Our dealers clean yacht hulls between haul-outs, and divers are costly and hard to book. We need a tethered underwater robot that crawls over the hull of a yacht afloat and cleans it, steered from the quay.

1. It removes slime and soft weed from GRP, wood, aluminium and steel hulls, and leaves the antifouling on.
2. It works on upright sides and under the bottom, and stays on against a 30 N pull straight off the hull.
3. It travels at 0.25 m/s or more and turns on the spot.
4. The operator sees the hull ahead live, in murky water. The view can be tilted at least 5 degrees up and down before a dive.
5. It keeps loosened growth down to 0.2 mm on board, and is emptied on the quay without a toolbox.
6. Our quay box gives 30 V DC and limits at 15 A. Our tether is 20 m long and 11 mm thick, with two 2.5 mm² power cores, a data pair and a video pair. The robot is rated at 27.5 V and at most 300 W.
7. It works in sea water to 10 m depth (IP68), and lies in the sun on deck.
8. It fits a locker of 480 x 480 x 360 mm, tether apart, and weighs at most 12 kg dry. In fresh or sea water it sinks with no more than 5 N.
9. Lifted out before it drains, by hand or by the tether, it bears 230 N. Either side bears a 200 N lean.
10. A 12 mm finger can't reach anything that turns faster than 1,000 rpm.
11. Dealers change wearing parts with hand tools.
12. We build 200 a year. It is a premium product: reliability comes before price.
13. We have mills, lathes, a laser, a press brake and an assembly bench. Suppliers cast, forge, extrude, mould plastics and rubber, form sheet, print, weld, cut gears, anodise and populate circuit boards.

---

**What the hull and the quay allow**

1. **Power is the tightest limit.** Holding, driving, scrubbing and lighting share 300 W. Depth adds only 1 bar. The heaviest structural case is the 230 N lift, full of water.

**Staying on a hull that no magnet grips**

2. **Pumped suction.** Magnets fail on GRP, wood and aluminium, and a sealed suction cup leaks over weed. A free thruster with a 72 mm duct and a 26 mm hub has 0.00354 m² of passage. It needs 2.9 m/s, or 37 m³/h, for 30 N. I draw the water from under the belly instead and throw it out of the crown. At an estimated 27 m³/h the jet gives 1,025 x 0.0075 x 2.1 = 16 N. The other 14 N needs only 330 Pa over the 262 x 160 mm belly; I estimate 570 Pa, or 40 N in all. The same flow carries dirt into the bags.

3. **Propeller and duct.** A 195 W brushless motor gives 0.5 N m at 3,000 rpm. The three-blade propeller is 70 mm across. Its mean pitch of 63 mm moves water at 3.15 m/s without slip, against the 2.1 m/s wanted. It takes an estimated 0.49 N m, so the margin is thin: if the tank shows over 0.5 N m, its pitch must drop. A slotted cage on the pump centres the duct. Its two fits can shift the duct by 0.15 + 0.25 = 0.4 mm, out of 1 mm of tip room.

**Two motors for four rollers and a brush**

4. **One gearmotor a side.** Each draws 1.7 A x 24 V = 41 W. A motor for each roller would need two more sealed housings and four more shaft seals. Round belts in 40 degree V-grooves drive the front and rear rollers at 2:1. A toothed track ties the pair, so torque reaches the roller that grips. The two belts pull largely opposite ways on the motor shaft.

5. **Grip and speed.** Rubber fins of 60 mm radius carry the robot on land. Under suction they fold until sponge rings of 56 mm radius bear. At 48 rpm that gives 0.28 m/s.

6. **Traction torque.** With 40 N of hold and an assumed friction of 0.6, the rollers slip at 24 N. That is 0.34 N m at each motor. The brush adds an estimated 0.8 N m, against 2 N m rated. If all of that reaches the bristle tips, they push the robot back with 2 x (0.8 / 2) / 0.0297 = 27 N, more than its grip. Softer or shorter tufts must cut this push until the robot keeps its speed and turns on the spot on a wet hull, which is to be tested; they may scrub less.

7. **The brush shares the traction motors.** Motors of its own would mean two more sealed housings, one for each half. A 1:1 gear pair reverses the drive, and a 24:12 toothed belt doubles it to 192 rpm. At the hull the tips move forward at 0.60 m/s, so with the travel they scrub at about 0.88 m/s. Brush and rollers are split at the middle, so each half follows its own track in a turn on the spot.

8. **No slip clutch.** At the motor's 3.3 N m limit the brush belt pulls 3.3 / 0.0191 = 173 N, against an estimated 215 N that it bears. The controller stops a motor whose shaft stands still.

**A wet chassis with dry islands**

9. **A flooded tub.** Water must pass from belly to pump, so each motor and the board get their own sealed housing. The moulded ASA tub carries drives, brush and axles. Its side walls are 4 mm thick and its end walls 3 mm.

10. **Seals.** Each motor shaft has two lip seals rated for 5 bar, with grease between them. O-rings close the housings. At 1 bar the 4 mm aluminium lid, 76 mm wide between seals, sees 0.75 x 0.1 x 76² / 4² = 27 MPa.

11. **A flat belly.** It lies 8 mm off the hull on the sponge rings, and 2 mm above the track lugs, so suction can't pull it onto a flat hull. Sprung axles would follow curves better, but add wet pivots.

12. **The tether pulls on the chassis.** An aluminium anchor hooks under a 6 mm aluminium bridge, so no anchor screw takes the pull. Beside the anchor's slot the bridge is 55 mm wide. There at most 230 x 131 x 93 / 224 = 12,500 N mm gives about 38 MPa.

13. **The handle pulls on a thin shell.** While the robot is still level, a lift puts up to 230 x 0.85 x 60 / 2 = 5,900 N mm on each foot. A bonded aluminium plate of 156 x 52 x 3 mm spreads this inside the dome.

14. **Foam sets the weight in water.** The roller discs hold about 2.5 litres and twelve deck blocks 1.2 litres. The outer blocks are cut back in the tank.

**Seeing ahead and keeping the dirt**

15. **Camera.** It sits in a ball that looks 26 degrees down and tilts 7.8 degrees each way. Four ring screws press it on rubber. Two 400 lumen lamps stand 126 mm to either side, so less of their light scatters back into the lens.

16. **Filter.** Two flapped inlets lead to 180 micron bags. One panel carries both bags on two quarter-turn, coin-slotted locks. Rubber walls at the brush tunnel's ends keep dirt off the belts.

**How it is made at 200 a year**

- Shell: black ABS sheet with an ASA skin outside against the sun, vacuum-formed, since one cheap tool suffices. The tail slopes 31 degrees to draw past the leaning nose. Seats for camera, lamps and grommet are faced from behind because formed sheet varies.
- Tub, side covers, half rollers, track wheels and separators: moulded ASA, which stands sun. These shapes repay their tools; bores that must line up are cut afterwards.
- Mats and tracks: moulded black EPDM, since natural rubber cracks in the sun.
- Propeller, its cover, cage, gear guards and eccentrics: printed PA12, since 200 to 400 a year don't repay moulds for them. The cover's grade holds carbon black against the sun.
- Motor cans, board box, camera and lamp mounts, bushes, gears and pulleys: acetal, turned or milled. The camera and lamp mounts are of a grade with carbon black. Gear teeth are hobbed.
- Axles and countershafts: turned 316. Motor ends: turned 6061.
- Bridge, lid, anchor and handle plate: laser-cut 5052.
- Bought: motors, camera, lamps, belts, bearings, seals, connectors, valves, bags, tufts and fasteners.

**Leads**

- Six leads and the tether end in sealed plugs. Each kind fits its own socket only.
- Loops let the shell lift 200 mm with camera and lamps plugged in. The cage's 3 mm slots keep the thinnest lead, 4 mm, from the blades.

**Assembly and service**

1. Fit inserts, foam, valves and liners to the tub, then countershafts with their belts.
2. Fit sealed gearmotors, pulleys, gears and guards.
3. Fit the brush, draw its axle through, and tighten the belts with the eccentrics.
4. Build the rollers on their axles; add belts, tracks, side covers and filter.
5. Screw anchor, pump and board box to the bridge, and the bridge to the tub.
6. Mount camera, lamps, duct and handle in the shell. Pass the tether through it, clamp the tether, and plug in.
7. Lower the shell until the duct enters the cage, and screw it down. Fit propeller and cover, then trim in a tank.

For a brush belt, the filter panel, that side's cover, track, round belts and gear guard, and the brush half come off first. Then the gear and countershaft draw out by hand.

**Check against the brief**

1. Soft growth off, antifouling kept: to be tested with the changed tufts. The brush scrubs a path about 200 mm wide, so passes must overlap.
2. 30 N hold: estimated at 40 N, or 35 N under the bottom, where it may weigh 5 N; to be tested.
3. Speed: 0.28 m/s without slip, but not met while the brush can push back harder than the rollers grip. Turning on the spot: not met either, as the brush can resist with 27 x 51 = 1,380 N mm and the sponge rings give at most 24 x 45.5 = 1,090 N mm; the new tufts must cure both.
4. Tilt: met, 7.8 degrees; it needs a hex key. Picture in murky water: to be tested.
5. Mesh: 0.18 mm, but 0.2 mm isn't met: growth passes the bags through a 0.3 mm slit round the panel, which needs a rubber seal. Emptying: met, with a coin. The share of dirt caught: to be tested.
6. Power: pump 195, traction 82, lamps and camera 9, together 286 W, or 10.9 A x 26.6 V = 290 W with control losses; met on paper at full rating. But with all drives at their limits it takes 14.8 A x 25.4 V = 376 W, within the box's 15 A but over 300 W, so the controller must cap the total. The tether leaves about 26.6 V at full rating, a little under nominal.
7. IP68 at 10 m: to be tested. Sea water: bare aluminium corrodes against 316 screws, so it must be anodised and the screws insulated. Sun: plain ABS, natural rubber, white acetal and white PA12 age in it. So the shell has an ASA skin, mats and tracks are EPDM, and the camera and lamp mounts and the outlet cover hold carbon black. How long they last is to be tested, and so are the grip and wear of the EPDM.
8. Size: met, 425 x 422 x 320 mm without the tether and its sleeve. Mass: not yet shown to be under 12 kg; 9.5 kg is specified, and the pieces may sum to about a kilogram more. That leaves about 1.5 kg for the stronger hold, which is to be weighed, and the foam must float what it adds. Weight in water: to be tested and trimmed.
9. Tether lift: the bridge sees 38 MPa, perhaps double at the slot's corners, which it bears, as 5052-H32 yields at about 160 MPa; the clamp, and the hold of the bridge's screws in the tub, are to be tested. Handle lift: the ABS is estimated at 16 MPa, to be tested. Side lean: if one axle end takes it all, the axle sees 200 x 13 / 92 = 28 MPa; the cover and its posts are to be tested.
10. Finger: met with the outlet grille on, whose gaps are under 8 mm. But it turns off by hand and the propeller can still run, so it needs a locking screw.
11. Hand-tool service: met by the layout, though a brush belt means stripping one side.
12. Volume suits the processes; price is not costed. Reliability: not shown without an endurance run.
13. Shop and suppliers: met.

Three more points stay open. The belly grounds on hulls that curve tighter than about 1.25 m radius along the travel; if the dealers have such hulls, it must be raised. A jammed brush relies on the controller, as the 7 A fuse passes both stalled motors' 5.8 A; each motor needs a thermal cut-out.

The third: the chassis is sized for 230 N, not for a snatch on the tether, which could drop the robot on someone. All from clamp to tub must be sized for a snatch load still to be worked out, and pull-tested; this adds mass. The tether and its collar must bear that load too.

None of the changes called for above is in the model that follows, and they hold up its release.

design.py (build123d, millimetres) builds the pieces and their assembly, and ends with product, the parts list, where each made piece names the folder of its shop programs. Its other words: bodies: what moves as one, the first standing still; joins: how the copies of a body hold; joints: a tree, each at 0 in the pose drawn; stops: copies that meet at the end of a range; couples: gears, screws, belts and cables; rolls: how it runs on the floor; cables: drawn only; order: each copy with the way it comes from, and how far; show: about six seconds of the product at work; along: threaded on before the wire is fixed; limbs: a latch, tab or flap that bends as part of its piece; yearly: how many are made in a year; spec: the ratings, loads, sizes and flows of such a product; drives: what moves each axis. Part 1 of 4:

FILE: design.py
"""A tethered crawler that cleans yacht hulls afloat. x runs across it, the nose points to -y, the hull is z = 0."""
import functools
from math import acos, asin, atan2, copysign, cos, degrees, hypot, pi, radians, sin, sqrt, tan

from build123d import *


# ---- Shell
SHELL_WALL = 3
LEDGE_Z, SKIRT_Z, CROWN_Z, FOOT_Z = 157, 118, 307, 140
SKIRT_X, SKIRT_Y, SKIRT_CORNER, SKIRT_EDGE, SKIRT_DRAFT = 194, 178, 16, 6, 3
TAIL_SLOPE = 31  # the tail slopes so that the shell draws off its tool past the leaning nose
LOOK_DOWN = 26
CAMERA_Y, CAMERA_Z = -175, 221
LAMP_X, LAMP_Y, LAMP_Z = 126, -174, 198
NOSE_EDGE, FENDER_EDGE, CREASE_R, FOOT_R = 13, 12, 5, 3
NOSE_TAPER, FENDER_TAPER = 0.09, 0.15
PUMP_Y, TETHER_Y = -24, 38
LEDGE_SCREW_X, LEDGE_SCREW_Y = 182, 156
CAMERA_HOLE, LAMP_HOLE, OUTLET_HOLE, GROMMET_HOLE, LEDGE_HOLE = 60, 33, 80.4, 24, 7  # the ledge's holes are wide, so that the intake screen places the shell
# Dome rows: z, half width, front, back, fullness
DOME = [(146, 157, -135, 172, 5.5), (162, 156, -134, 162, 5.5), (178, 155, -133, 152, 5.5), (210, 153, -131, 132, 5.5), (240, 149, -127, 113, 5.4), (265, 143, -120, 97, 5.2),
        (283, 134, -112, 85, 4.8), (295, 121, -103, 75, 4.3), (302, 106, -93, 65, 3.8), (305.7, 90, -83, 55, 3.3), (CROWN_Z, 74, -72, 45, 2.9)]
# Nose and fender rows: y, inner foot, outer foot, crest x, crest z, fullness
NOSE = [(-215, -59, 59, 0, 267, 3.2), (-185, -59, 59, 0, 279, 3), (-155, -59, 59, 0, 289, 2.8), (-125, -60, 60, 0, 296, 2.6), (-95, -61, 61, 0, 299, 2.4), (-65, -62, 62, 0, 296, 2.3)]
FENDER = [(-210, 95, 166, 127, 220, 3), (-170, 94, 171, 129, 236, 3.2), (-130, 93, 175, 132, 249, 3.3), (-90, 91, 178, 136, 259, 3.4), (-50, 89, 179, 138, 263, 3.4), (-10, 87, 179, 138, 260, 3.3),
          (35, 86, 178, 135, 250, 3.1), (82, 86, 177, 133, 230, 2.9), (128, 88, 175, 132, 198, 2.7), (174, 90, 172, 131, 150, 2.6)]
HANDLE_X, HANDLE_Y, HANDLE_Z, HANDLE_SLOPE, HANDLE_TOE = 66, 155.5, 172, 32, 1  # its feet lie on the dome's back
HANDLE_REACH, HANDLE_BAR, HANDLE_BEND, HANDLE_EDGE, HANDLE_THREAD = 60, 20, 18, 6, 22  # leaves 112 x 50 for a gloved hand
PLATE_L, PLATE_UP, PLATE_DOWN, PLATE_T, PLATE_CORNER, PLATE_BOND = 156, 38, 14, 3, 8, 0.3  # bonded inside the dome behind both feet of the handle
GROMMET_SEAT = 31
SLEEVE_D, SLEEVE_BORE, SLEEVE_FOOT, SLEEVE_RISE, SLEEVE_HEADING, TETHER_D = 18, 12, 299, 11, 216, 11
SLEEVE_BENDS = [(36, 24), (105, 56)]  # radius, angle

# ---- Camera and lamps, z outward from the shell's face
RING_D, RING_BORE, RING_T, RING_CIRCLE, RING_LIP, RING_SINK, RING_SINK_D = 80, 54, 8, 68, 59.2, 5, 7.5
BALL_R, BALL_Z, SEAT_ANGLE = 29, -18.5, 20  # the pod is a ball; the ring's screws press it on a rubber ring, and are slackened to tilt it
POD_FACE, POD_NECK, POD_FLOOR, POD_END, POD_TAIL_D, CAMERA_D = 13.5, -16.5, -21.5, -29.5, 38, 28  # from the ball's centre
WINDOW_D, WINDOW_T, FLANGE_D, FLANGE_BORE, FLANGE_T, FLANGE_CIRCLE = 37, 4, 50, 34, 3, 45
CUP_D, CUP_BARREL, CUP_FLANGE, CUP_SEAT, CUP_END, CUP_BORE, CUP_MOUTH = 77, 65, -23, -31.8, -35, 59.4, 53
PIVOT_THREAD, PIVOT_PLAY, PIVOT_DEPTH, PIVOT_TRAVEL = 9, 4, 6, 2  # two screws keep the pod from rolling; their slots let it come forward off the rubber ring
PAD_BORE, PAD_CORD, PAD_GAP = 19, 3.5, 2.8  # O-rings that press the camera and the lamps forward
CLIP_AT, CLIP_FACING, CLIP_W, CLIP_H, CAMERA_LEAD_D = (76, -125.4, 228), (-0.04, 1, -0.15), 14, 6.5, 5  # holds the camera's lead off the intake screen
BEZEL_D, BEZEL_T, BEZEL_BORE, BEZEL_THREAD, BEZEL_END = 39, 3, 25, 32, -16
LAMP_D, LAMP_FACE, LAMP_BACK, LAMP_NUT_D, LAMP_NUT_HOLE, LAMP_NUT_END = 27, 1, -24, 37, 17, -30
LAMP_NUT_FLOOR = LAMP_BACK - PAD_GAP

# ---- Outlet, z up from the crown
PAD_D, PAD_T, DUCT_BORE, DUCT_THREAD, DUCT_NUT_T, DUCT_NUT_THREAD = 92, 3, 72, 80, 10, 7.5
DUCT_PITCH, DUCT_THREAD_END, DUCT_TAIL_D, DUCT_END = 2, -15, 77, -26
LATCH_D, LATCH_TOP, LATCH_BOTTOM, LATCH_PLAY, LATCH_TURN = 76, 0.5, -2.5, 0.2, -30  # the cover opens against the propeller's swirl
LUGS, NOTCH_PLAY = [(0, 14), (180, 8)], 4  # angle, width; the wide lug fits one notch only
DETENT_Y, DETENT_D, DETENT_H, DETENT_FLANK, STOP_D, STOP_H, STOP_SLOT, STOP_DEPTH = 39, 3, 0.8, 50, 2.2, 1.3, 3, 1.6
GRILLE_D, GRILLE_T, GRILLE_HUB, GRILLE_HUB_TOP, GRILLE_RINGS, GRILLE_SPOKES = 82, 3.5, 15, 13, (16, 25), 6
GRILLE_MOUTH, VANE_T, VANE_EDGE, VANE_LEAN, VANE_R = 74, 1.6, 1.2, 3.5, 12  # the grille's bore flares, and its spokes are vanes that curve into the swirl
PROPELLER_D, BLADE_SPAN, BLADE_DROP, BLADES, PROPELLER_HUB, PROPELLER_H, PROPELLER_Z = 70, 64, 1.5, 3, 26, 34, 267
BLADE_ROOT, BLADE_TIP, BLADE_SECTIONS = (78, 3, 4), (48, 1.8, 2), 7  # pitch, camber, thickness; both edges thin to a half
SLINGER_ROOF, SLINGER_DROP = 14, 4  # a skirt on the hub throws grit off the shaft's seals
SCREEN_SLOTS, SCREEN_SLOT = 56, 3  # a cage from the pump to the duct; the thinnest lead is 4
SCREEN_PILOT, SCREEN_PILOT_L, SCREEN_SOCKET, SCREEN_SOCKET_L, SCREEN_LEAD_IN, SCREEN_PLAY = 82, 2.5, DUCT_TAIL_D + 0.5, 8.5, 2.5, 0.3  # it centres the duct on the pump
SCREEN_CIRCLE, SCREEN_TURN, SCREEN_LUG, SCREEN_LUG_T, SCREEN_THREAD = 68, 22.5, 7.5, 3, 6.5

# ---- Rollers and tracks, stations measured from the robot's middle
TRACK_PITCH, WHEEL_TEETH, STRAIGHT_TEETH = 8.5, 32, 34
AXLE_Y, AXLE_Z, AXLE_D, AXLE_END, END_THREAD = STRAIGHT_TEETH * TRACK_PITCH / 2, 60, 10, 205, 14
TRACK_R, TRACK_BAND, TRACK_TOOTH, LUG_R, TRACK_X, TRACK_W = WHEEL_TEETH * TRACK_PITCH / (2 * pi), 3, 1.9, 50, 164, 24
TRACK_Y = AXLE_Y - 1  # the track is moulded 4 shorter than its way round the wheels
ROLLER_IN, FLOATS_IN, DISC_IN, BELT_X, ROLLER_OUT, WHEEL_FLANGE, WHEEL_OUT = 3.5, 28, 148, 153.2, 163, 191, 195
FLANGE_R, DRUM_R, GROOVE_R, BELT_D = 45, 42, 42.5, 5
VEE_ANGLE, VEE_DEPTH = 40, 3  # the round belts wedge in V-grooves, whose floor lies so far under the belt's middle
TUBE_D, BUSH_D, BUSH_BORE, BUSH_L, BUSH_FLANGE, BUSH_T = 19, 14, 10.2, 10, 22, 1.5  # the inner bush's flange retains the separator
WHEEL_CIRCLE, WHEEL_WEB, KEY_FIN_R = 50, 3, 24
FLOAT_T, THIN_FLOAT_T, FLOAT_BORE, FLOAT_SLIT, SEPARATOR_FACE, SEPARATOR_HUB, SHOULDER = 25, 20, 21, 2.5, ROLLER_IN + 3, 22, 0.4
SPONGE_R, SPONGE_X, SPONGE_W = 56, 13, 65
SPONGE_BORE, MAT_BORE = 78, 82  # both are stretched over the floats
MAT_X, MAT_W, MAT_R, FIN_R, MAT_GROUPS = 78.5, 69.5, 43.8, AXLE_Z, 8
MAT_ROWS = [(6.5, 12, 22.5), (30, 21, 0), (56.5, 22, 22.5)]  # middle, width, stagger
MAT_RINGS = [(16.5, 7.5), (43, 7.5), (68.4, 30)]  # station, stagger
SEAM_ANGLE, SEAM_W, SEAM_BARE, MAT_JOINTS = 180, 3.5, (160, 192), (15, 41, 62)  # no fin stands between these two angles
EYE_D, EYE_T, EYE_LAP, EYE_ROOT, BARB_D, BARB_H, TAIL_D, TAIL_END = 13, 2.8, 5, 7, 8, 3.5, 2.6, 58  # each joint is an eye that laps over the seam, and a barb with a tail
DRAFT = 0.6

# ---- Side covers
COVER_X, COVER_RIM, COVER_GAP, COVER_STEP_Z, COVER_WALL, COVER_EDGE = 212.5, 197.5, 201.5, 110, 2.5, 5
COVER_END_R, COVER_HUMP, COVER_KNEE_Z, COVER_LEAN_R = 36, (105, 92, 46), 92, 130
SOCKET_X, RECESS_X, RECESS_D = 201, 208, 14
POST_Y, POST_Z, POST_D, POST_FOOT, POST_PILOT, POST_PILOT_L, SPACER_D, SPACER_T, SPACER_BORE = 59, 38, 16, 26, 8, 4, 18, 4.2, 10.2

# ---- Chassis
TUB_X, TUB_Y, TUB_Z, TUB_CORNER, TUB_BEVEL, SIDE_WALL, TUB_WALL = 131, 80, 12, 11, 1.5, 4, 3  # the belly lies 2 above the tracks' lugs, so that the suction can't ground it
DECK_X, DECK_Y, DECK_Z, DECK_RIM = 188, 172, LEDGE_Z - SHELL_WALL, 6.5
SEAT_Z, SHELF_X, TUNNEL_R, TUNNEL_X, WEB_X, SUPPORT_Z, SUPPORT_T, CORE_GAP_R = 16, 119, 33, 104, 107.3, 46, 2.4, 14.5
SHELF_T, SHELF_EDGE, SHELF_RAMP = 3.2, 1.6, 4.5  # the locks' cams climb this ramp and draw the filter holder home
PAD_X, PAD_Y, PAD_Z, PAD_R = 128.6, 32, 84, 8
INSERT_HOLE, INSERT_L = 6.4, 9.5  # for M5 heat-set inserts of 7.1 over the knurl
WALL_INSERT_HOLE, WALL_INSERT_L = 4, 4  # for M3 heat-set inserts through the side wall
DRAIN_Y, DRAIN_Z, DRAIN_D, DRAIN_STEM, DRAIN_CIRCLE, DRAIN_HOLE = -24, 45, 32, 4, 19, 7  # suction shuts two valves; they let the water out when the robot is lifted
BRIDGE_T, FOOT_THREAD, FOOT_SINK, BRIDGE_HOLE, BRIDGE_SCREWS = 6, 9.5, 9, 4.5, [(-20, -93), (20, -93), (-20, 131), (20, 131)]
BRIDGE_TOP, BRIDGE_W, BRIDGE_WINDOW = DECK_Z + BRIDGE_T, 100, (44, 56)
BLOCK_L, BLOCK_W, BLOCK_X, BLOCK_Y = 46, 86, (48, 95, 146), 125.5  # foam blocks under the deck let it sink slowly in fresh water and in the sea; the outermost are cut back to trim it
BLOCKS = [(side * x, end * BLOCK_Y) for x in BLOCK_X for side in (1, -1) for end in (1, -1)]

# ---- Drive train
MOTOR_Z, BRUSH_Z = 118, 30
MODULE, GEAR_TEETH, BACKLASH, GEAR_X, GEAR_HUB, GEAR_W, SHAFT_D, KEY = 1.5, 36, 0.15, 132.6, 4, 9, 10, 3
PULLEY_R, PULLEY_RIM, PULLEY_W, GROOVE_STEPS = GROOVE_R / 2, 23, 17, (-3, 4.6)
PULLEY_X, GEAR_HUB_D, END_FLOAT = GEAR_X + GEAR_HUB + GEAR_W, 22, 0.2  # each shaft ends proud of its hub, so that the end screw bears on steel
HTD_PITCH, HTD_LINE, HTD_TOOTH, HTD_TOOTH_H, COUNTER_TEETH, BRUSH_TEETH, HTD_W, HTD_X = 5, 0.57, 3.05, 2.06, 24, 12, 15, 108.8
HTD_GROOVE, HTD_DEPTH, HTD_FLARE, HTD_TIP = 3.2, 2.16, 7, 0.45  # the H5M groove of ISO 13050
BRUSH_BELT_SPAN, GEAR_SPAN = 54.15, MODULE * GEAR_TEETH  # a belt of 200 mm
COUNTER_Z = BRUSH_Z + (BRUSH_BELT_SPAN**2 - GEAR_SPAN**2 + (MOTOR_Z - BRUSH_Z) ** 2) / (2 * (MOTOR_Z - BRUSH_Z))
COUNTER_Y = sqrt(BRUSH_BELT_SPAN**2 - (COUNTER_Z - BRUSH_Z) ** 2)
COUNTER_PULLEY_X, COUNTER_HUB, COUNTER_HUB_D, COUNTER_RIM, COUNTER_RIM_W = 108, 1.3, 18, 41, 2
COUNTER_IN, INNER_JOURNAL, INNER_JOURNAL_L, OUTER_JOURNAL, OUTER_JOURNAL_X = 103, 8, 5.5, 12, 126.4
HEX_AF, HEX_PLAY, HEX_LEAD_IN = 10, 0.1, 0.5  # the countershaft drives gear and pulley by hexagons, on which they slide by hand
LINER_D, WALL_LINER_D, LINER_L, LINER_LIP, LINER_T, LINER_PLAY = 14, 16, 4, 2, 1, 0.2
GUARD_GAP, GUARD_WALL, GUARD_PLAY, GUARD_BOSS, GUARD_BOSS_OUT, GUARD_LUG_X, GUARD_HOLE = 1.3, 1.8, 0.6, 8, 26, 144, 15
ECCENTRIC_THROW, ECCENTRIC_SEAT, ECCENTRIC_PLAY, ECCENTRIC_L, ECCENTRIC_T, ECCENTRIC_D = 1, 14, 0.2, 4.5, 3, 20  # one in each wall carries the brush's axle and tightens that side's belt
ECCENTRIC_ARM, ECCENTRIC_ARM_W, ECCENTRIC_SWING, THUMB_ANGLE, THUMB_D, THUMB_H = 15, 9, (-50, 10), 45, 7, 10  # the swing takes up 0.75 and gives back 0.15
BRUSH_AXLE_D, BRUSH_BORE, CORE_D, CORE_IN, CORE_SHOULDER, CORE_OUT, BRUSH_LEAD_IN = 8, 8.2, 26, 0.5, 108.3, 126.4, 0.8
CORE_BOSS, CORE_CONE = 12, 1.3  # the halves touch at a small boss only, so that one can tilt past the other
CORE_END_D, CORE_TAPER = 24, 1.5  # the core is thinner where it runs over the filter holder
TUNNEL_SEAL_X, TUNNEL_SEAL_T, TUNNEL_SEAL_PRESS, NECK_D, NECK_PLAY = 100.7, 3, 0.3, 19.6, 0.4  # a rubber wall at each end of the tunnel runs in a neck of the core
TUFT_D, TUFT_ROOT, TUFT_TIP, TUFT_ROWS, TUFTS, TUFT_STEP, TUFT_FIRST = 4, 6.5, 29.7, 6, 8, 12, 6

# ---- Sealed motor housings, z from the face that the can's rim bears on
CAN_WALL, SPIGOT_L, SEAL_CORD, SEAL_DEPTH, SEAL_W, SEAL_Z, CAN_SCREW_Z, GLAND_FLAT, GLAND_MARGIN = 5, 15, 2, 1.5, 2.7, -11.2, -4, 1.2, 4
MOUTH_STEP, MOUTH_L = 0.6, 6.5  # the can's mouth is wider, so that the O-ring passes the screw holes uncut
LIP_SEAL_W, SEAL_TRACK, SEAL_LEAD_IN = 7, 11.95, 30  # each shaft has two lip seals with grease between them, which go on last over a cone to ISO 6194-1
DRIVE_BORE, DRIVE_FLANGE, DRIVE_PILOT, DRIVE_PILOT_L, DRIVE_CIRCLE, GEARMOTOR_CIRCLE = 54, 5, 30, 3, 42, 44
GEARMOTOR_L, DRIVE_CAN_L, DRIVE_CAN_FLOOR, DRIVE_GLAND_Z = 84, 106, 4, -55
PUMP_BORE, PUMP_FLANGE, PUMP_TOP, PUMP_CIRCLE, PUMP_MOTOR_L, PUMP_CAN_L, PUMP_CAN_FLOOR, PUMP_FOOT_CIRCLE, PUMP_GLAND_Z = 78, 4, 9, 66, 73, 93, 14, 70, -61
PUMP_WELL, PUMP_WELL_D = 10, 59  # the motor's rear cap stands in a well in the can's floor, between the threads of its feet
PUMP_SHAFT_D, PUMP_FLAT, PUMP_SHAFT_IN = 8, 3, 29
DRIVE_X, PUMP_Z = PAD_X - DRIVE_FLANGE, BRIDGE_TOP + PUMP_CAN_L

# ---- Board box
BOX_Y, BOX_L, BOX_W, BOX_H, BOX_CORNER, BOX_FLANGE, BOX_LIP, BOX_WALL, BOX_FLOOR = 76, 154, 94, 44, 17, 8, 6, 6, 4
SHELF_H, SHELF_W, LID_T, BOX_SOCKET_Z, BOX_SOCKET_Y, BOX_SEAL_OUT = 14, 9, 4, 24, 16, 3
ROOM_L, ROOM_W, ROOM_CORNER = BOX_L - 2 * (BOX_LIP + BOX_WALL), BOX_W - 2 * (BOX_LIP + BOX_WALL), 6
LID_SCREWS = [(x, y) for x in (-60, -20, 20, 60) for y in (-43, 43)] + [(x, y) for x in (-73, 73) for y in (-18, 18)]
BOX_FEET = [(x, y) for x in (-35, 35) for y in (-32, 32)]
BOARD_L, BOARD_W, BOARD_T, BOARD_CORNER, BOARD_THREAD = 124, 67, 1.6, 4, 8
BOARD_HOLES = [(x, y) for x in (-55, 55) for y in (-29.5, 29.5)]
LID_SOCKET_X, LID_SOCKET_Y, DESICCANT_Y, SOCKET_ROW_X, XH_PITCH, VH_PITCH, XT_PITCH = 34, -2, 20, 46, 2.5, 3.96, 5
# Round connectors to IEC 61076-2, by thread: pitch in the wall, pitch of the coupling, spanner size, socket's height, plug's length
CONNECTORS = {8: (1, 1, 11, 10, 28), 12: (1.5, 1, 15, 13, 35), 16: (1.5, 0.75, 19, 15, 42)}
LEADS = {"drive": (12, 6), "pump": (12, 8), "camera": (12, CAMERA_LEAD_D), "lamp": (8, 4), "tether": (16, 9)}  # connector, cable
SOCKET_IN, PLUG_THREAD, LEAD_PLAY = 8, 7, 0.6

# ---- Tether anchor
COLLAR_D, COLLAR_L = 17, 12  # the tether's aramid core is potted in this collar; collar and plug pass the shell's bare hole, before the grommet goes in
CLAMP_L, CLAMP_T, CLAMP_H, CLAMP_Z, CLAMP_POCKET, CLAMP_PLAY = 40, 12, 32, 276, 22, 0.2
CLAMP_SCREWS = [(x, z) for x in (-14, 14) for z in (-11, 11)]
ANCHOR_T, ANCHOR_BEND, ANCHOR_FOOT, ANCHOR_SCREWS = 4, 6, 26, [(-10, 43), (10, 43)]
ANCHOR_Y, ANCHOR_Z = TETHER_Y - CLAMP_T, DECK_Z - ANCHOR_T
CLINCH_HOLE, CLINCH_SHANK, CLINCH_D, CLINCH_H = 5.4, 0.9, 7.9, 2  # M4 self-clinching nuts, low enough to clear the intake screen

# ---- Filter holder
HOLDER_T, HOLDER_PLAY, WINDOW_X, WINDOW_Y = SEAT_Z - TUB_Z, 0.3, 100, 29
INLET_X, INLET_Y, INLET_L, INLET_W = 16, -57, 172, 18
FRAME_L, FRAME_W, FRAME_RAIL, FRAME_END, FRAME_T, FRAME_SINK, FLAP_T = 198, 36, 6, 9, 3, 7.2, 1.5
FLAP_L, FLAP_W = FRAME_L - 2 * FRAME_END, FRAME_W - 2 * FRAME_RAIL
FRAME_SCREWS = [(x, y) for x in (-80, 0, 80) for y in (-15, 15)]
ROD_D, ROD_X, ROD_H, ROD_BEND, BAG_T, BAG_KNEE, BAG_RIDGE = 3, 94.5, 108, 15, 0.5, 10, 8
LOCK_X, LOCK_Y, LOCK_SINK, LOCK_HEAD, LOCK_D, LOCK_FLATS, LOCK_TURN, CAM_REACH, CAM_W, CAM_T, CAM_PLAY = 107.5, 56.5, 16, 14.6, 10, 6, -90, 18, 15, 3, 0.1
LOCK_STOP_T, LOCK_STOP_ARM, LOCK_STOP_W, LOCK_STOP_ROOM, LOCK_STOP_SCREWS = 6, 11, 11, 10, [(5, 13.5), (-13.5, -5)]
LOCK_MARK, LOCK_MARK_D, LOCK_MARK_DEPTH = 12, 3, 0.8  # the coin slot points at this dimple when the lock is shut

CLEAR = {2.5: 2.9, 3: 3.4, 4: 4.5, 5: 5.5}
PITCH = {2.5: 0.45, 3: 0.5, 4: 0.7, 5: 0.8}
FINE, GLAND_THREAD, PUMP_GLAND = 1.5, 12, 16  # pitch of the lamps' and glands' threads; M12 and M16 cable glands to EN 62444
UP, DOWN = (Align.CENTER, Align.CENTER, Align.MIN), (Align.CENTER, Align.CENTER, Align.MAX)


# ======== Sketches and features that several pieces share

def outline(points, plane=Plane.XZ):
    """A closed profile; a third number at a point is the radius of the arc that leads to it."""
    with BuildSketch(plane) as sketch:
        with BuildLine():
            for a, b in zip(points, [*points[1:], points[0]]):
                RadiusArc(a[:2], b[:2], b[2]) if len(b) > 2 else Line(a[:2], b[:2])
        make_face()
    return sketch.sketch


def turned(outside, inside=None):
    """The section of a round piece: its outside from bottom to top, and its bore from top to bottom."""
    return outline([*outside, *(inside or [(0, outside[-1][1]), (0, outside[0][1])])])


def barrel(diameter, bottom, top, edge):
    """The outside of a plain round piece with both edges chamfered."""
    return [(diameter / 2 - edge, bottom), (diameter / 2, bottom + edge), (diameter / 2, top - edge), (diameter / 2 - edge, top)]


def tapped(size, depth, through=False):
    """A tapped hole along -z from the present locations, with its tap drill two and a half pitches deeper."""
    core, deep = (size - PITCH[size]) / 2, depth + 2.5 * PITCH[size]
    Cylinder(size / 2, depth, align=DOWN, mode=Mode.SUBTRACT)
    if not through:
        add(Solid.revolve(Face(Wire.make_polygon([(0, 0, 0), (core, 0, 0), (core, 0, -deep), (0, 0, -deep - 0.6 * core)])), 360, Axis.Z), mode=Mode.SUBTRACT)


def tap_all(*groups):
    """Groups of blind threads, each as (size, depth, places)."""
    for size, depth, places in groups:
        with Locations(*places):
            tapped(size, depth)


def below(points, z):
    """Places on a face that looks down."""
    return [Location((x, y, z), (180, 0, 0)) for x, y in points]


def radial(radius, z, angle):
    """On a barrel, with z pointing out of it."""
    return Rot(0, 0, angle) * Pos(radius, 0, z) * Rot(0, 90, 0)


def circle_of(diameter, count, start=0):
    return [(diameter / 2 * cos(radians(start + 360 * k / count)), diameter / 2 * sin(radians(start + 360 * k / count))) for k in range(count)]


def slope(depth):
    return depth * tan(radians(DRAFT))


def vee(pitch_r, z, r, side):
    """The point at radius r on one flank of a round belt's groove."""
    half = radians(VEE_ANGLE / 2)
    return r, z + side * (BELT_D / 2 / cos(half) + (r - pitch_r) * tan(half))


def wrap(circles, plane=Plane.XY):
    """A taut band round circles (x, y, radius) that are listed anticlockwise."""
    points = []
    for (x0, y0, r0), (x1, y1, r1) in zip(circles, [*circles[1:], circles[0]]):
        out = atan2(y1 - y0, x1 - x0) - acos((r0 - r1) / hypot(x1 - x0, y1 - y0))
        points.append((out, (x0 + r0 * cos(out), y0 + r0 * sin(out)), (x1 + r1 * cos(out), y1 + r1 * sin(out)), (x1, y1, r1)))
    with BuildSketch(plane) as sketch:
        with BuildLine():
            for (out, start, end, (x, y, r)), (onward, following, _, _) in zip(points, [*points[1:], points[0]]):
                middle = out + (onward - out) % (2 * pi) / 2
                Line(start, end)
                ThreePointArc(end, (x + r * cos(middle), y + r * sin(middle)), following)
        make_face()
    return sketch.sketch


# ======== Shell

def facing(x, y, z):
    """The leaning face of the nose or a fender."""
    return Plane((x, y, z), x_dir=(1, 0, 0), z_dir=(0, -cos(radians(LOOK_DOWN)), -sin(radians(LOOK_DOWN))))


CAMERA_FACE = facing(0, CAMERA_Y, CAMERA_Z)
LAMP_FACES = [facing(side * LAMP_X, LAMP_Y, LAMP_Z) for side in (1, -1)]
HANDLE_FACE = Plane((0, HANDLE_Y, HANDLE_Z), x_dir=(1, 0, 0), z_dir=(0, cos(radians(HANDLE_SLOPE)), sin(radians(HANDLE_SLOPE))))
HANDLE_SEATS = [HANDLE_FACE.location * Pos(side * HANDLE_X, 0) for side in (-1, 1)]
LEDGE_SCREWS = [(x * LEDGE_SCREW_X, y * LEDGE_SCREW_Y) for y in (-1, 1) for x in (-1, 1)]
CROWN_HOLES = [(Pos(0, PUMP_Y, CROWN_Z), OUTLET_HOLE), (Pos(0, TETHER_Y, CROWN_Z), GROMMET_HOLE)]
FRONT_HOLES = [(CAMERA_FACE.location, CAMERA_HOLE)] + [(face.location, LAMP_HOLE) for face in LAMP_FACES]
SCREW_HOLES = [(Pos(x, y, LEDGE_Z), LEDGE_HOLE) for x, y in LEDGE_SCREWS] + [(CAMERA_FACE.location * Pos(x, y), CLEAR[4]) for x, y in circle_of(RING_CIRCLE, 4)]
SCREW_HOLES += [(seat, CLEAR[5]) for seat in HANDLE_SEATS]
# The formed sheet's thickness varies, so these seats are faced from behind to one wall
CROWN_SEATS = [(CROWN_HOLES[1][0], GROMMET_SEAT)]
FRONT_SEATS = [(CAMERA_FACE.location, CUP_D + 0.5)] + [(face.location, LAMP_NUT_D + 0.5) for face in LAMP_FACES]


def oval(angle, fullness):
    """A point of a unit oval: fullness 2 is a circle, 6 nearly a square."""
    c, s = cos(radians(angle)), sin(radians(angle))
    reach = (abs(c) ** fullness + abs(s) ** fullness) ** (-1 / fullness)
    return reach * c, reach * s


def inset(sections, wall, closed):
    """The sections of a loft, moved in by one wall square to its surface."""
    moved = []
    for i, row in enumerate(sections):
        before, after, n = sections[max(i - 1, 0)], sections[min(i + 1, len(sections) - 1)], len(row)
        across = [row[(j + 1) % n] - row[j - 1] if closed else row[min(j + 1, n - 1)] - row[max(j - 1, 0)] for j in range(n)]
        moved.append([p - a.cross(q - o).normalized() * wall for p, a, o, q in zip(row, across, before, after)])
    return moved


def dome(wall):
    sections = inset([[Vector(half * u, (front + back) / 2 + (back - front) / 2 * v, z) for u, v in (oval(90 + 7.5 * k, full) for k in range(48))] for z, half, front, back, full in DOME], wall, True)
    sections[0] = [p + (q - p) * ((DOME[0][0] - p.Z) / (q.Z - p.Z)) for p, q in zip(*sections[:2])]
    sections[-1] = [Vector(p.X, p.Y, CROWN_Z - wall) for p in sections[-1]]
    return Solid.make_loft([Wire([Edge.make_spline(row, periodic=True, parameters=list(range(49)))]) for row in sections])


def bulge(rows, taper, face, edge, wall):
    """The nose or a fender: arches lofted along y, cut off by the leaning face and rounded there."""
    arch = lambda y, a, b, crest, top, full: [Vector((a + b) / 2 * (1 - v) + crest * v + (b - a) / 2 * u * (1 - taper * v), y, FOOT_Z + (top - FOOT_Z) * v) for u, v in (oval(180 - 7.5 * k, full) for k in range(25))]
    sections = inset([arch(*row) for row in rows], wall, False)
    for end, near in ((0, 1), (-1, -2)):
        y = rows[end][0] + copysign(wall, near)
        sections[end] = [p + (q - p) * ((y - p.Y) / (q.Y - p.Y)) for p, q in zip(sections[end], sections[near])]
    sections = [[Vector(row[0].X, row[0].Y, FOOT_Z), *row[1:-1], Vector(row[-1].X, row[-1].Y, FOOT_Z)] for row in sections]
    with BuildPart() as part:
        add(Solid.make_loft([Wire([Edge.make_spline(row, parameters=list(range(25))), Edge.make_line(row[-1], row[0])]) for row in sections]))
        split(bisect_by=face.offset(-wall), keep=Keep.BOTTOM)
        fillet(part.faces().filter_by(GeomType.PLANE).sort_by(Axis.Y)[0].edges().sort_by(SortBy.LENGTH)[-1], edge - wall)
    return part.part


def skirt(wall, bottom):
    with BuildPart() as part:
        for z in (bottom, LEDGE_Z - wall):
            side = (LEDGE_Z - z) * tan(radians(SKIRT_DRAFT)) - wall
            tail = (LEDGE_Z - z) * tan(radians(TAIL_SLOPE)) - wall / cos(radians(TAIL_SLOPE))
            with BuildSketch(Plane((0, (tail - side) / 2, z))):
                RectangleRounded(2 * (SKIRT_X + side), 2 * SKIRT_Y + side + tail, SKIRT_CORNER - wall)
        loft(ruled=True)
        fillet(part.edges().group_by(Axis.Z)[-1], SKIRT_EDGE - wall)
    return part.part


@functools.cache
def shell_body(wall, bottom=SKIRT_Z):
    """The shell's outside as a solid or, with a wall, the room inside it."""
    fender = bulge(FENDER, FENDER_TAPER, LAMP_FACES[0], FENDER_EDGE, wall)
    crown, nose, base = dome(wall), bulge(NOSE, NOSE_TAPER, CAMERA_FACE, NOSE_EDGE, wall), skirt(wall, bottom)
    with BuildPart() as part:
        add([crown, nose, fender, fender.mirror(Plane.YZ)])
        split(bisect_by=Plane.XY.offset(LEDGE_Z - wall - 1))
        back = part.faces().filter_by(GeomType.BSPLINE).sort_by(SortBy.AREA)[-1]
        fillet([e for e in back.edges() if min(e.bounding_box().size.X, e.bounding_box().size.Z) > 1], CREASE_R + wall)
        add(base)
        ledge = part.faces().filter_by(Plane.XY).sort_by(Axis.Z)[1]
        fillet(ledge.inner_wires()[0].edges(), FOOT_R + wall)
    return part.part


def make_shell():
    (rim, *outer), (mouth, *inner) = (shell_body(wall).faces().sort_by(Axis.Z) for wall in (0, SHELL_WALL))
    with BuildPart() as part:
        add(Solid(Shell([*outer, *inner, Face(rim.outer_wire(), [mouth.outer_wire()])])))
        add([Solid.make_cylinder(d / 2, 8, Plane(place).offset(-6)) for place, d in CROWN_HOLES + FRONT_HOLES + SCREW_HOLES], mode=Mode.SUBTRACT)
        add([Solid.make_cylinder(d / 2, 4, Plane(place).offset(-SHELL_WALL - 4)) for place, d in CROWN_SEATS], mode=Mode.SUBTRACT)
    return part.part


HANDLE_FEET = [Pos(side * HANDLE_X, 0) * Rot(90, 0, 0) for side in (-1, 1)]


def handle_outline(spare=0):
    """With spare, the legs run on so far past their feet."""
    half = HANDLE_BAR / 2
    toe, inner, outer, top = half * tan(radians(HANDLE_TOE)), HANDLE_X - half, HANDLE_X + half, HANDLE_REACH + half
    side = [(outer, -toe - spare), (outer, top), (-outer, top), (-outer, -toe - spare), (-inner, toe - spare), (-inner, top - HANDLE_BAR), (inner, top - HANDLE_BAR), (inner, toe - spare)]
    with BuildSketch() as sketch:
        Polygon(*side, align=None)
        fillet(sketch.vertices().group_by(Axis.Y)[-2], HANDLE_BEND - half)
        fillet(sketch.vertices().group_by(Axis.Y)[-1], HANDLE_BEND + half)
    return sketch.sketch


def make_handle():
    with BuildPart() as part:
        extrude(handle_outline(), HANDLE_BAR / 2, both=True)
        fillet([e for e in part.edges() if abs(e.center().Z) > 1 and e.center().Y > 1], HANDLE_EDGE)
        tap_all((5, HANDLE_THREAD, HANDLE_FEET))
    return part.part


PLATE_HOLES, PLATE_Z = [(side * HANDLE_X, 0) for side in (-1, 1)], -SHELL_WALL - PLATE_BOND - PLATE_T


def make_handle_plate():
    """Spreads the handle's leverage over the dome's back; y points down the slope."""
    with BuildPart() as part:
        with BuildSketch():
            with Locations((0, (PLATE_DOWN - PLATE_UP) / 2)):
                RectangleRounded(PLATE_L, PLATE_UP + PLATE_DOWN, PLATE_CORNER)
            with Locations(*PLATE_HOLES):
                Circle(CLEAR[5] / 2, mode=Mode.SUBTRACT)
        extrude(amount=PLATE_T)
    return part.part


def sleeve_path():
    with BuildLine(Plane.XZ) as path:
        last = Line((0, 0), (0, SLEEVE_RISE))
        reach, height, lean = 0, SLEEVE_RISE, 0
        for r, angle in SLEEVE_BENDS:
            end = (reach + r * (cos(radians(lean)) - cos(radians(lean + angle))), height + r * (sin(radians(lean + angle)) - sin(radians(lean))))
            RadiusArc((reach, height), end, r)
            (reach, height), lean = end, lean + angle
    return path.wire()


def make_sleeve():
    path = sleeve_path()
    with BuildPart() as part:
        with BuildSketch():
            Circle(SLEEVE_D / 2)
            Circle(SLEEVE_BORE / 2, mode=Mode.SUBTRACT)
        sweep(path=path)
    return part.part


def make_grommet():
    r, neck, lip = SLEEVE_D / 2 - 0.2, GROMMET_HOLE / 2, GROMMET_HOLE / 2 + 2.5
    with BuildPart() as part:
        revolve(turned([(r, -5.5), (lip - 1.5, -5.5), (lip, -4, -1.5), (lip, -3), (neck, -3), (neck, 0), (lip, 0), (lip, 1), (lip - 1.5, 2.5, -1.5)], [(r, 2.5)]), Axis.Z)
    return part.part


# ======== Camera and lamps

def seat_z(radius):
    """Height of the ring's conical seat, which touches the ball."""
    return BALL_Z + (BALL_R - radius * cos(radians(SEAT_ANGLE))) / sin(radians(SEAT_ANGLE))


RING_END = seat_z(RING_BORE / 2 + 1)
RING_OUTSIDE = [(RING_LIP / 2 - 0.4, RING_END), (RING_LIP / 2, RING_END + 0.4), (RING_LIP / 2, 0), (RING_D / 2, 0), (RING_D / 2, RING_T - 1.5), (RING_D / 2 - 1.5, RING_T, -1.5)]
RING_INSIDE = [(RING_BORE / 2 + 1, RING_T), (RING_BORE / 2, RING_T - 1), (RING_BORE / 2, seat_z(RING_BORE / 2)), (RING_BORE / 2 + 1, RING_END)]
POD_OUTSIDE = [(POD_TAIL_D / 2 - 1, POD_END), (POD_TAIL_D / 2, POD_END + 1), (POD_TAIL_D / 2, POD_NECK), (sqrt(BALL_R**2 - POD_NECK**2), POD_NECK), (BALL_R, 0, -BALL_R), (sqrt(BALL_R**2 - POD_FACE**2), POD_FACE, -BALL_R)]
POD_INSIDE = [(WINDOW_D / 2 + SEAL_DEPTH, POD_FACE), (WINDOW_D / 2 + SEAL_DEPTH, POD_FACE - SEAL_W), (WINDOW_D / 2 + 0.1, POD_FACE - SEAL_W), (WINDOW_D / 2 + 0.1, POD_FACE - WINDOW_T),
              (CAMERA_D / 2 + 0.1, POD_FACE - WINDOW_T), (CAMERA_D / 2 + 0.1, POD_FLOOR), (GLAND_THREAD / 2, POD_FLOOR), (GLAND_THREAD / 2, POD_END)]
CUP_OUTSIDE = [(CUP_BARREL / 2 - 1, CUP_END), (CUP_BARREL / 2, CUP_END + 1), (CUP_BARREL / 2, CUP_FLANGE), (CUP_D / 2 - 0.5, CUP_FLANGE), (CUP_D / 2, CUP_FLANGE + 0.5), (CUP_D / 2, -SHELL_WALL - 0.5), (CUP_D / 2 - 0.5, -SHELL_WALL)]
CUP_INSIDE = [(CUP_BORE / 2 + 0.5, -SHELL_WALL), (CUP_BORE / 2, -SHELL_WALL - 0.5), (CUP_BORE / 2, CUP_SEAT), (CUP_MOUTH / 2, CUP_SEAT), (CUP_MOUTH / 2, CUP_END)]
BEZEL_OUTSIDE = [(BEZEL_THREAD / 2 - 1, BEZEL_END), (BEZEL_THREAD / 2, BEZEL_END + 1), (BEZEL_THREAD / 2, 0), (BEZEL_D / 2, 0), (BEZEL_D / 2, BEZEL_T - 1.5), (BEZEL_D / 2 - 1.5, BEZEL_T, -1.5)]
BEZEL_INSIDE = [(BEZEL_BORE / 2 + 0.8, BEZEL_T), (BEZEL_BORE / 2, BEZEL_T - 0.8), (BEZEL_BORE / 2, LAMP_FACE), (LAMP_D / 2 + 0.1, LAMP_FACE), (LAMP_D / 2 + 0.1, BEZEL_END)]
LAMP_NUT_OUTSIDE = [(LAMP_NUT_D / 2 - 2, LAMP_NUT_END), (LAMP_NUT_D / 2, LAMP_NUT_END + 2), (LAMP_NUT_D / 2, -SHELL_WALL - 0.8), (LAMP_NUT_D / 2 - 0.8, -SHELL_WALL)]
LAMP_NUT_INSIDE = [(BEZEL_THREAD / 2, -SHELL_WALL), (BEZEL_THREAD / 2, BEZEL_END - 3), (BEZEL_THREAD / 2 - 0.75, BEZEL_END - 3), (BEZEL_THREAD / 2 - 0.75, LAMP_NUT_FLOOR), (LAMP_NUT_HOLE / 2, LAMP_NUT_FLOOR), (LAMP_NUT_HOLE / 2, LAMP_NUT_END)]
POD_THREADS, CUP_THREADS = (2.5, 8, [Pos(x, y, POD_FACE) for x, y in circle_of(FLANGE_CIRCLE, 4, 45)]), (4, 9.2, [Pos(x, y, -SHELL_WALL) for x, y in circle_of(RING_CIRCLE, 4)])
POD_PIVOTS, CUP_PIVOTS = [radial(BALL_R, 0, turn) for turn in (0, 180)], [radial(CUP_D / 2, BALL_Z, turn) for turn in (0, 180)]
CAMERA_TILT = round(degrees(asin(RING_BORE / 2 / hypot(FLANGE_D / 2, POD_FACE + FLANGE_T)) - atan2(FLANGE_D / 2, POD_FACE + FLANGE_T)), 1)


def make_camera_ring():
    with BuildPart() as part:
        revolve(turned(RING_OUTSIDE, RING_INSIDE), Axis.Z)
        with Locations((0, 0, RING_T)), PolarLocations(RING_CIRCLE / 2, 4):
            CounterBoreHole(CLEAR[4] / 2, RING_SINK_D / 2, RING_SINK)
    return part.part


def pivot_slot(place):
    with BuildSketch(Plane(place)) as sketch:
        with Locations((PIVOT_TRAVEL / 2, 0)):
            SlotCenterToCenter(PIVOT_TRAVEL, PIVOT_PLAY)
    return sketch.sketch


def make_camera_pod():
    with BuildPart() as part:
        revolve(turned(POD_OUTSIDE, POD_INSIDE), Axis.Z)
        tap_all(POD_THREADS)
        for place in POD_PIVOTS:
            extrude(pivot_slot(place), -PIVOT_DEPTH, mode=Mode.SUBTRACT)
    return part.part


WINDOW_OUTSIDE = barrel(WINDOW_D, 0, WINDOW_T, 0.3)


def make_window():
    with BuildPart() as part:
        revolve(turned(WINDOW_OUTSIDE), Axis.Z)
    return part.part


def make_window_flange():
    with BuildPart() as part:
        with BuildSketch():
            Circle(FLANGE_D / 2)
            Circle(FLANGE_BORE / 2, mode=Mode.SUBTRACT)
            with PolarLocations(FLANGE_CIRCLE / 2, 4, 45):
                Circle(CLEAR[2.5] / 2, mode=Mode.SUBTRACT)
        extrude(amount=FLANGE_T)
    return part.part


def make_camera_cup():
    with BuildPart() as part:
        revolve(turned(CUP_OUTSIDE, CUP_INSIDE), Axis.Z)
        tap_all(CUP_THREADS)
        with Locations(*CUP_PIVOTS):
            tapped(3, PIVOT_THREAD + 1, through=True)
    return part.part


def make_camera():
    r, front = CAMERA_D / 2, POD_FACE - WINDOW_T
    with BuildPart() as part:
        revolve(outline([(0, POD_FLOOR + PAD_GAP), (r, POD_FLOOR + PAD_GAP), (r, front), (r - 1.5, front), (8, front - 5), (7, front - 5), (7, front - 2), (5, front - 2), (0, front - 0.8, -11)]), Axis.Z)
    return part.part


def make_clip():
    with BuildPart() as part:
        Box(CLIP_W, CLIP_W, 2, align=UP)
        with BuildSketch(Plane.YZ):
            with Locations((0, CLIP_H / 2 + 2)):
                SlotOverall(CLIP_H + 3.5, CAMERA_LEAD_D + 3, rotation=90)
            with Locations((0, CLIP_H)):
                Circle(CAMERA_LEAD_D / 2 + 0.1, mode=Mode.SUBTRACT)
        extrude(amount=3, both=True)
    return part.part


def make_lamp_bezel():
    with BuildPart() as part:
        revolve(turned(BEZEL_OUTSIDE, BEZEL_INSIDE), Axis.Z)
    return part.part


def make_lamp_nut():
    """Knurled, and tightened by hand; the lamp's plug passes through its floor."""
    with BuildPart() as part:
        revolve(turned(LAMP_NUT_OUTSIDE, LAMP_NUT_INSIDE), Axis.Z)
    return part.part


def make_lamp():
    """A sealed LED lamp; its reflector has three rings of facets."""
    with BuildPart() as part:
        with Locations((0, 0, LAMP_BACK)):
            Cylinder(LAMP_D / 2, LAMP_FACE - 1.5 - LAMP_BACK, align=UP)
        for r, z in ((6.5, -6), (9.2, -4.6), (11.2, -2.7), (12.5, LAMP_FACE - 1.5)):
            with BuildSketch(Plane.XY.offset(z)):
                RegularPolygon(r, 20)
        loft(ruled=True, mode=Mode.SUBTRACT)
    return part.part


def make_disc(diameter, height, bore=0):
    with BuildPart() as part:
        Cylinder(diameter / 2, height, align=UP)
        if bore:
            Hole(bore / 2)
    return part.part


# ======== Outlet and propeller

DUCT_OUTSIDE = [(DUCT_TAIL_D / 2 - 0.3, DUCT_END), (DUCT_TAIL_D / 2, DUCT_END + 0.3), (DUCT_TAIL_D / 2, DUCT_THREAD_END - 1.5), (DUCT_THREAD / 2, DUCT_THREAD_END), (DUCT_THREAD / 2, 0),
                (PAD_D / 2, 0), (PAD_D / 2, PAD_T - 2.5), (PAD_D / 2 - 2.5, PAD_T, -2.5)]
DUCT_NUT_OUTSIDE, DUCT_NUT_MOUTH = barrel(PAD_D, 0, DUCT_NUT_T, 0.5), [(OUTLET_HOLE / 2, DUCT_NUT_T), (OUTLET_HOLE / 2, DUCT_NUT_THREAD)]
DUCT_INSIDE = [(DUCT_BORE / 2 + 0.5, PAD_T), (DUCT_BORE / 2, PAD_T - 0.5), (DUCT_BORE / 2, DUCT_END + 4), (DUCT_BORE / 2 + 1.2, DUCT_END)]


def latch_notches():
    with BuildSketch() as sketch:
        for angle, width in LUGS:
            with Locations(Rot(0, 0, angle + LATCH_TURN) * Pos(LATCH_D / 2, 0)):
                RectangleRounded(10, width + NOTCH_PLAY, 2.5, align=(Align.MAX, Align.CENTER))
    return sketch.sketch


def stop_slot():
    """The cover's peg runs in it, and meets its end when the lugs are home."""
    with BuildSketch() as sketch:
        SlotArc(Edge.make_circle(DETENT_Y, start_angle=269 + LATCH_TURN, end_angle=270), STOP_SLOT)
    return sketch.sketch


def make_duct():
    with BuildPart() as part:
        revolve(turned(DUCT_OUTSIDE, DUCT_INSIDE), Axis.Z)
        with Locations((0, 0, LATCH_BOTTOM)):
            Cylinder(LATCH_D / 2, LATCH_TOP - LATCH_BOTTOM, align=UP, mode=Mode.SUBTRACT)
        extrude(Pos(0, 0, LATCH_TOP - 1) * latch_notches(), PAD_T + 1, mode=Mode.SUBTRACT)
        extrude(Pos(0, 0, PAD_T) * stop_slot(), STOP_DEPTH, dir=(0, 0, -1), mode=Mode.SUBTRACT)
        with Locations((0, DETENT_Y, PAD_T)):
            Cylinder(DETENT_D / 2, 2 * DETENT_H, align=DOWN, mode=Mode.SUBTRACT)
    return part.part


def make_duct_nut():
    """Knurled, and tightened by hand."""
    with BuildPart() as part:
        revolve(turned(DUCT_NUT_OUTSIDE, DUCT_NUT_MOUTH + [(DUCT_THREAD / 2, DUCT_NUT_THREAD), (DUCT_THREAD / 2, 0)]), Axis.Z)
    return part.part

def make_propeller_cover():
    """A grille with two lugs that turn into the duct's groove."""
    spigot, top, foot, crest, detent = DUCT_BORE / 2 - 0.3, PAD_T + GRILLE_T, LATCH_BOTTOM + 0.3, LATCH_TOP - LATCH_PLAY, DETENT_D / 2 - 0.1
    with BuildPart() as lugs:
        for angle, width in LUGS:
            half = width / 2
            extrude(outline([(-half, foot), (half, foot), (half, crest - 1), (half - 2, crest), (2 - half, crest), (-half, crest - 1)], Plane.YZ.rotated((0, 0, angle))), LATCH_D)
        Cylinder(LATCH_D / 2 - 0.3, 10, mode=Mode.INTERSECT)
        Hole(spigot - 0.5, 10)
    with BuildPart() as vane:
        side, edge, crown = VANE_T / 2, VANE_EDGE / 2, top - 0.5
        section = [(side, crown), (-side, crown), (-VANE_LEAN - edge, foot, VANE_R), (edge - VANE_LEAN, foot), (side, crown - 1, -VANE_R)]
        extrude(outline(section, Plane.YZ.offset(GRILLE_HUB / 2 - 1)), spigot - GRILLE_HUB / 2 + 0.3, dir=(1, 0, 0))
    with BuildPart() as part:
        revolve(outline([(spigot - 1, foot), (spigot, foot), (spigot, PAD_T), (GRILLE_D / 2, PAD_T), (GRILLE_D / 2, top - 1), (GRILLE_D / 2 - 1, top, -1), (GRILLE_MOUTH / 2, top), (spigot - 2, PAD_T)]), Axis.Z)
        add(lugs.part)
        with BuildSketch(Plane.XY.offset(PAD_T - 1)):
            for r in reversed(GRILLE_RINGS):
                Circle(r + 0.8)
                Circle(r - 0.8, mode=Mode.SUBTRACT)
        extrude(amount=GRILLE_T + 0.5)
        with PolarLocations(0, GRILLE_SPOKES):
            add(vane.part)
        revolve(turned([(GRILLE_HUB / 2, PAD_T - 1), (GRILLE_HUB / 2, GRILLE_HUB_TOP - 1.5), (GRILLE_HUB / 2 - 1.5, GRILLE_HUB_TOP, -1.5)]), Axis.Z)
        with Locations((0, 0, PAD_T)), PolarLocations(spigot + 0.5, 2, 75):
            Box(4, 9, GRILLE_T + 2, align=UP)  # finger tabs
        with Locations((0, DETENT_Y, PAD_T)):
            Cone(detent - DETENT_H / tan(radians(DETENT_FLANK)), detent, DETENT_H, align=DOWN)  # clicks into the duct when the lugs are home
        with Locations((0, -DETENT_Y, PAD_T)):
            Cylinder(STOP_D / 2, STOP_H, align=DOWN)  # the swirl turns this peg against its stop
    return part.part


def blade_section(share):
    """A radial cut through a blade, that share of the way from its leading edge up to its trailing edge."""
    middle, under, over = 4 * share * (1 - share), [], []
    for r, (pitch, camber, thickness) in ((PROPELLER_HUB / 2 - 0.5, BLADE_ROOT), (PROPELLER_D / 2, BLADE_TIP)):
        z, half = PROPELLER_H - BLADE_DROP - pitch * BLADE_SPAN / 360 * (1 - share) - camber * middle, thickness * (1 + middle) / 4
        under, over = [*under, (r, z - half)], [(r, z + half), *over]
    return outline(under + over, Plane.XZ.rotated((0, 0, -BLADE_SPAN * share)))


def make_propeller():
    hub = PROPELLER_HUB / 2
    with BuildPart() as blade:
        loft([blade_section(k / (BLADE_SECTIONS - 1)) for k in range(BLADE_SECTIONS)])
    with BuildPart() as part:
        revolve(turned([(hub, -SLINGER_DROP), (hub, PROPELLER_H)], [(0, PROPELLER_H), (0, 0), (SLINGER_ROOF / 2, 0), (hub - 1.5, -SLINGER_DROP)]), Axis.Z)
        with PolarLocations(0, BLADES):
            add(blade.part)
        with BuildSketch():
            Circle(PUMP_SHAFT_D / 2 + 0.1)
            with Locations((PUMP_FLAT + 0.1, 0)):
                Rectangle(4, 10, align=(Align.MIN, Align.CENTER), mode=Mode.SUBTRACT)
        extrude(amount=PUMP_SHAFT_IN, mode=Mode.SUBTRACT)
        Hole(CLEAR[4] / 2)
    return part.part


SCREEN_R, SCREEN_MOUTH = PUMP_BORE / 2 + CAN_WALL, CROWN_Z + DUCT_END - PUMP_Z
SCREEN_SCREWS = circle_of(SCREEN_CIRCLE, 4, SCREEN_TURN)


def make_intake_screen():
    """Stands on the pump's pilot and takes the duct's tail in its socket, with a post at each of its four lugs; z is the pump's."""
    foot, top, bore, socket = PUMP_FLANGE - SCREEN_PILOT_L + SCREEN_PLAY, SCREEN_MOUTH + SCREEN_SOCKET_L, (SCREEN_PILOT + SCREEN_PLAY) / 2, SCREEN_SOCKET / 2
    slots = [SCREEN_TURN + 360 * k / SCREEN_SLOTS for k in range(SCREEN_SLOTS) if k % (SCREEN_SLOTS // len(SCREEN_SCREWS))]
    with BuildPart() as part:
        revolve(turned([(SCREEN_R, foot), (SCREEN_R, top)], [(socket + SCREEN_LEAD_IN, top), (socket, top - SCREEN_LEAD_IN), (socket, SCREEN_MOUTH), (bore, SCREEN_MOUTH), (bore, foot)]), Axis.Z)
        with BuildSketch(Plane.XY.offset(PUMP_FLANGE)):
            with Locations(*[Rot(0, 0, angle) * Pos(SCREEN_R, 0) for angle in slots]):
                Rectangle(SCREEN_R / 4, SCREEN_SLOT)
        extrude(amount=SCREEN_MOUTH - PUMP_FLANGE, mode=Mode.SUBTRACT)
        with BuildSketch(Plane.XY.offset(PUMP_FLANGE)):
            with PolarLocations(SCREEN_CIRCLE / 2, len(SCREEN_SCREWS), SCREEN_TURN):
                Circle(SCREEN_LUG / 2)
                Rectangle(bore + 1 - SCREEN_CIRCLE / 2, SCREEN_LUG - 2, align=(Align.MIN, Align.CENTER))
                Circle(CLEAR[3] / 2, mode=Mode.SUBTRACT)
        extrude(amount=SCREEN_LUG_T)
    return part.part


# ======== Rollers and tracks

def tube_r(z):
    """The tube's outside; it has a shoulder for the separator."""
    return TUBE_D / 2 + slope(z - ROLLER_IN) + SHOULDER * (z > SEPARATOR_HUB)


def tube_bore(z):
    return BUSH_D / 2 + slope(z - ROLLER_IN - BUSH_L)


def make_half_roller():
    """A tube with a key fin for the floats, the belt's groove and the track's inner flange."""
    web, floor = DISC_IN + 2.6, GROOVE_R - VEE_DEPTH
    groove = [vee(GROOVE_R, BELT_X, r, side) for r, side in ((FLANGE_R - 1.5, -1), (floor, -1), (floor, 1), (FLANGE_R, 1))]
    with BuildPart() as part:
        revolve(turned([(TUBE_D / 2, ROLLER_IN), (tube_r(SEPARATOR_HUB), SEPARATOR_HUB), (tube_r(SEPARATOR_HUB) + SHOULDER, SEPARATOR_HUB), (tube_r(DISC_IN), DISC_IN),
                        (FLANGE_R - 1.5, DISC_IN), *groove, (FLANGE_R, ROLLER_OUT - 4), (FLANGE_R - 0.8, ROLLER_OUT - 3.3), (FLANGE_R, ROLLER_OUT - 2.6), (FLANGE_R, ROLLER_OUT)],
                       [(FLANGE_R - 3.2, ROLLER_OUT), (FLANGE_R - 3.4, ROLLER_OUT - 4.2), (FLANGE_R - 6.2, ROLLER_OUT - 4.6), (FLANGE_R - 7.7, ROLLER_OUT - 6), (FLANGE_R - 7.9, web), (tube_r(web), web), (tube_r(web) - 0.3, ROLLER_OUT),
                        (tube_bore(ROLLER_OUT), ROLLER_OUT), (BUSH_D / 2, ROLLER_IN + BUSH_L), (BUSH_D / 2, ROLLER_IN)]), Axis.Z)
        for z, reach, thick in ((SEPARATOR_HUB, KEY_FIN_R, 1.2), (DISC_IN, KEY_FIN_R + 2, 1.2 + 2 * slope(DISC_IN - SEPARATOR_HUB))):
            with BuildSketch(Plane.XY.offset(z)):
                with Locations((0, tube_r(z) - 1)):
                    Rectangle(thick, reach - tube_r(z) + 1, align=(Align.CENTER, Align.MIN))
        loft()
        with Locations((0, 0, web)), PolarLocations(WHEEL_CIRCLE / 2, 3, 30):
            Cone(4, 3.7, ROLLER_OUT - web, align=UP)
            Cone(1.35, 1.5, ROLLER_OUT - web, align=UP, mode=Mode.SUBTRACT)
    return part.part


def wheel_rim(z):
    r = TRACK_R - TRACK_BAND / 2 - slope(WHEEL_FLANGE - z)
    with BuildSketch(Plane.XY.offset(z)) as sketch:
        with Locations(Rot(0, 0, 180 / WHEEL_TEETH)):
            Circle(r)
        with PolarLocations(r - TRACK_TOOTH / 2 + 0.3, WHEEL_TEETH):
            Trapezoid(4.8 + 2 * slope(WHEEL_FLANGE - z), TRACK_TOOTH + 0.8, 73, rotation=90, mode=Mode.SUBTRACT)
    return sketch.sketch


def make_track_wheel():
    web, inner, spigot = ROLLER_OUT + WHEEL_WEB, TRACK_R - TRACK_BAND / 2 - TRACK_TOOTH - 1.9, tube_bore(ROLLER_OUT - 5) - 0.1
    with BuildPart() as part:
        loft([wheel_rim(ROLLER_OUT), wheel_rim(WHEEL_FLANGE)], ruled=True)
        revolve(turned([(FLANGE_R - 0.6, WHEEL_FLANGE), (FLANGE_R, WHEEL_FLANGE + 0.6), (FLANGE_R, WHEEL_OUT - 1.5), (FLANGE_R - 1.5, WHEEL_OUT, -1.5)]), Axis.Z)
        revolve(outline([(TUBE_D / 2 + 0.5, web), (inner - 0.4, web), (inner, WHEEL_OUT), (TUBE_D / 2, WHEEL_OUT)]), Axis.Z, mode=Mode.SUBTRACT)
        revolve(turned([(spigot - 0.4, ROLLER_OUT - 5), (spigot, ROLLER_OUT - 3), (spigot, ROLLER_OUT)]), Axis.Z)
        revolve(turned([(BUSH_D / 2 - 0.9, ROLLER_OUT - 5), (BUSH_D / 2 - 0.15, WHEEL_OUT - BUSH_L), (BUSH_D / 2, WHEEL_OUT - BUSH_L), (BUSH_D / 2, WHEEL_OUT)]), Axis.Z, mode=Mode.SUBTRACT)
        with BuildSketch(Plane.XY.offset(web)):
            with PolarLocations((inner + TUBE_D / 2) / 2, 6):
                Rectangle(inner - TUBE_D / 2 + 2, 1.8)
        extrude(amount=12, taper=DRAFT)
        with PolarLocations(WHEEL_CIRCLE / 2, 3, 30):
            Hole(2, 2 * WHEEL_OUT)
    return part.part


def separator_slots():
    with BuildPart() as part:
        with BuildSketch(Plane.XY.offset(ROLLER_IN)):
            with PolarLocations(DRUM_R - 2, 10):
                Rectangle(5, 5.5)
        extrude(amount=7.5, taper=3)
    return part.part


def make_separator():
    """The cap that closes the floats; its slots let the water in and out."""
    face, hub, slots = SEPARATOR_FACE, SEPARATOR_HUB, separator_slots()
    with BuildPart() as part:
        revolve(outline([(tube_r(ROLLER_IN) - 0.04, ROLLER_IN), (FLANGE_R - 1.5, ROLLER_IN), (FLANGE_R - 0.5, ROLLER_IN + 1, -1), (FLANGE_R - 0.5, face), (DRUM_R, face), (DRUM_R - 0.3, FLOATS_IN), (DRUM_R - 2.3, FLOATS_IN),
                         (DRUM_R - 2.6, face), (TUBE_D / 2 + 2.7, face), (TUBE_D / 2 + 2.4, hub), (tube_r(hub) - 0.04, hub)]), Axis.Z)
        add(slots, mode=Mode.SUBTRACT)
    return part.part


BUSH_OUTSIDE = [(BUSH_D / 2 - 0.4, -BUSH_L), (BUSH_D / 2 + 0.04, -BUSH_L + 1), (BUSH_D / 2 + 0.04, 0), (BUSH_FLANGE / 2, 0), (BUSH_FLANGE / 2, BUSH_T)]
BUSH_INSIDE = [(BUSH_BORE / 2 + 0.4, BUSH_T), (BUSH_BORE / 2, BUSH_T - 0.4), (BUSH_BORE / 2, -BUSH_L)]


def make_bush():
    """Its outside is knurled."""
    with BuildPart() as part:
        revolve(turned(BUSH_OUTSIDE, BUSH_INSIDE), Axis.Z)
    return part.part


def make_float(thickness=FLOAT_T):
    with BuildPart() as part:
        with BuildSketch():
            Circle(DRUM_R)
            Circle(FLOAT_BORE / 2, mode=Mode.SUBTRACT)
            Rectangle(FLOAT_SLIT, DRUM_R + 1, align=(Align.CENTER, Align.MIN), mode=Mode.SUBTRACT)
        extrude(amount=thickness)
    return part.part
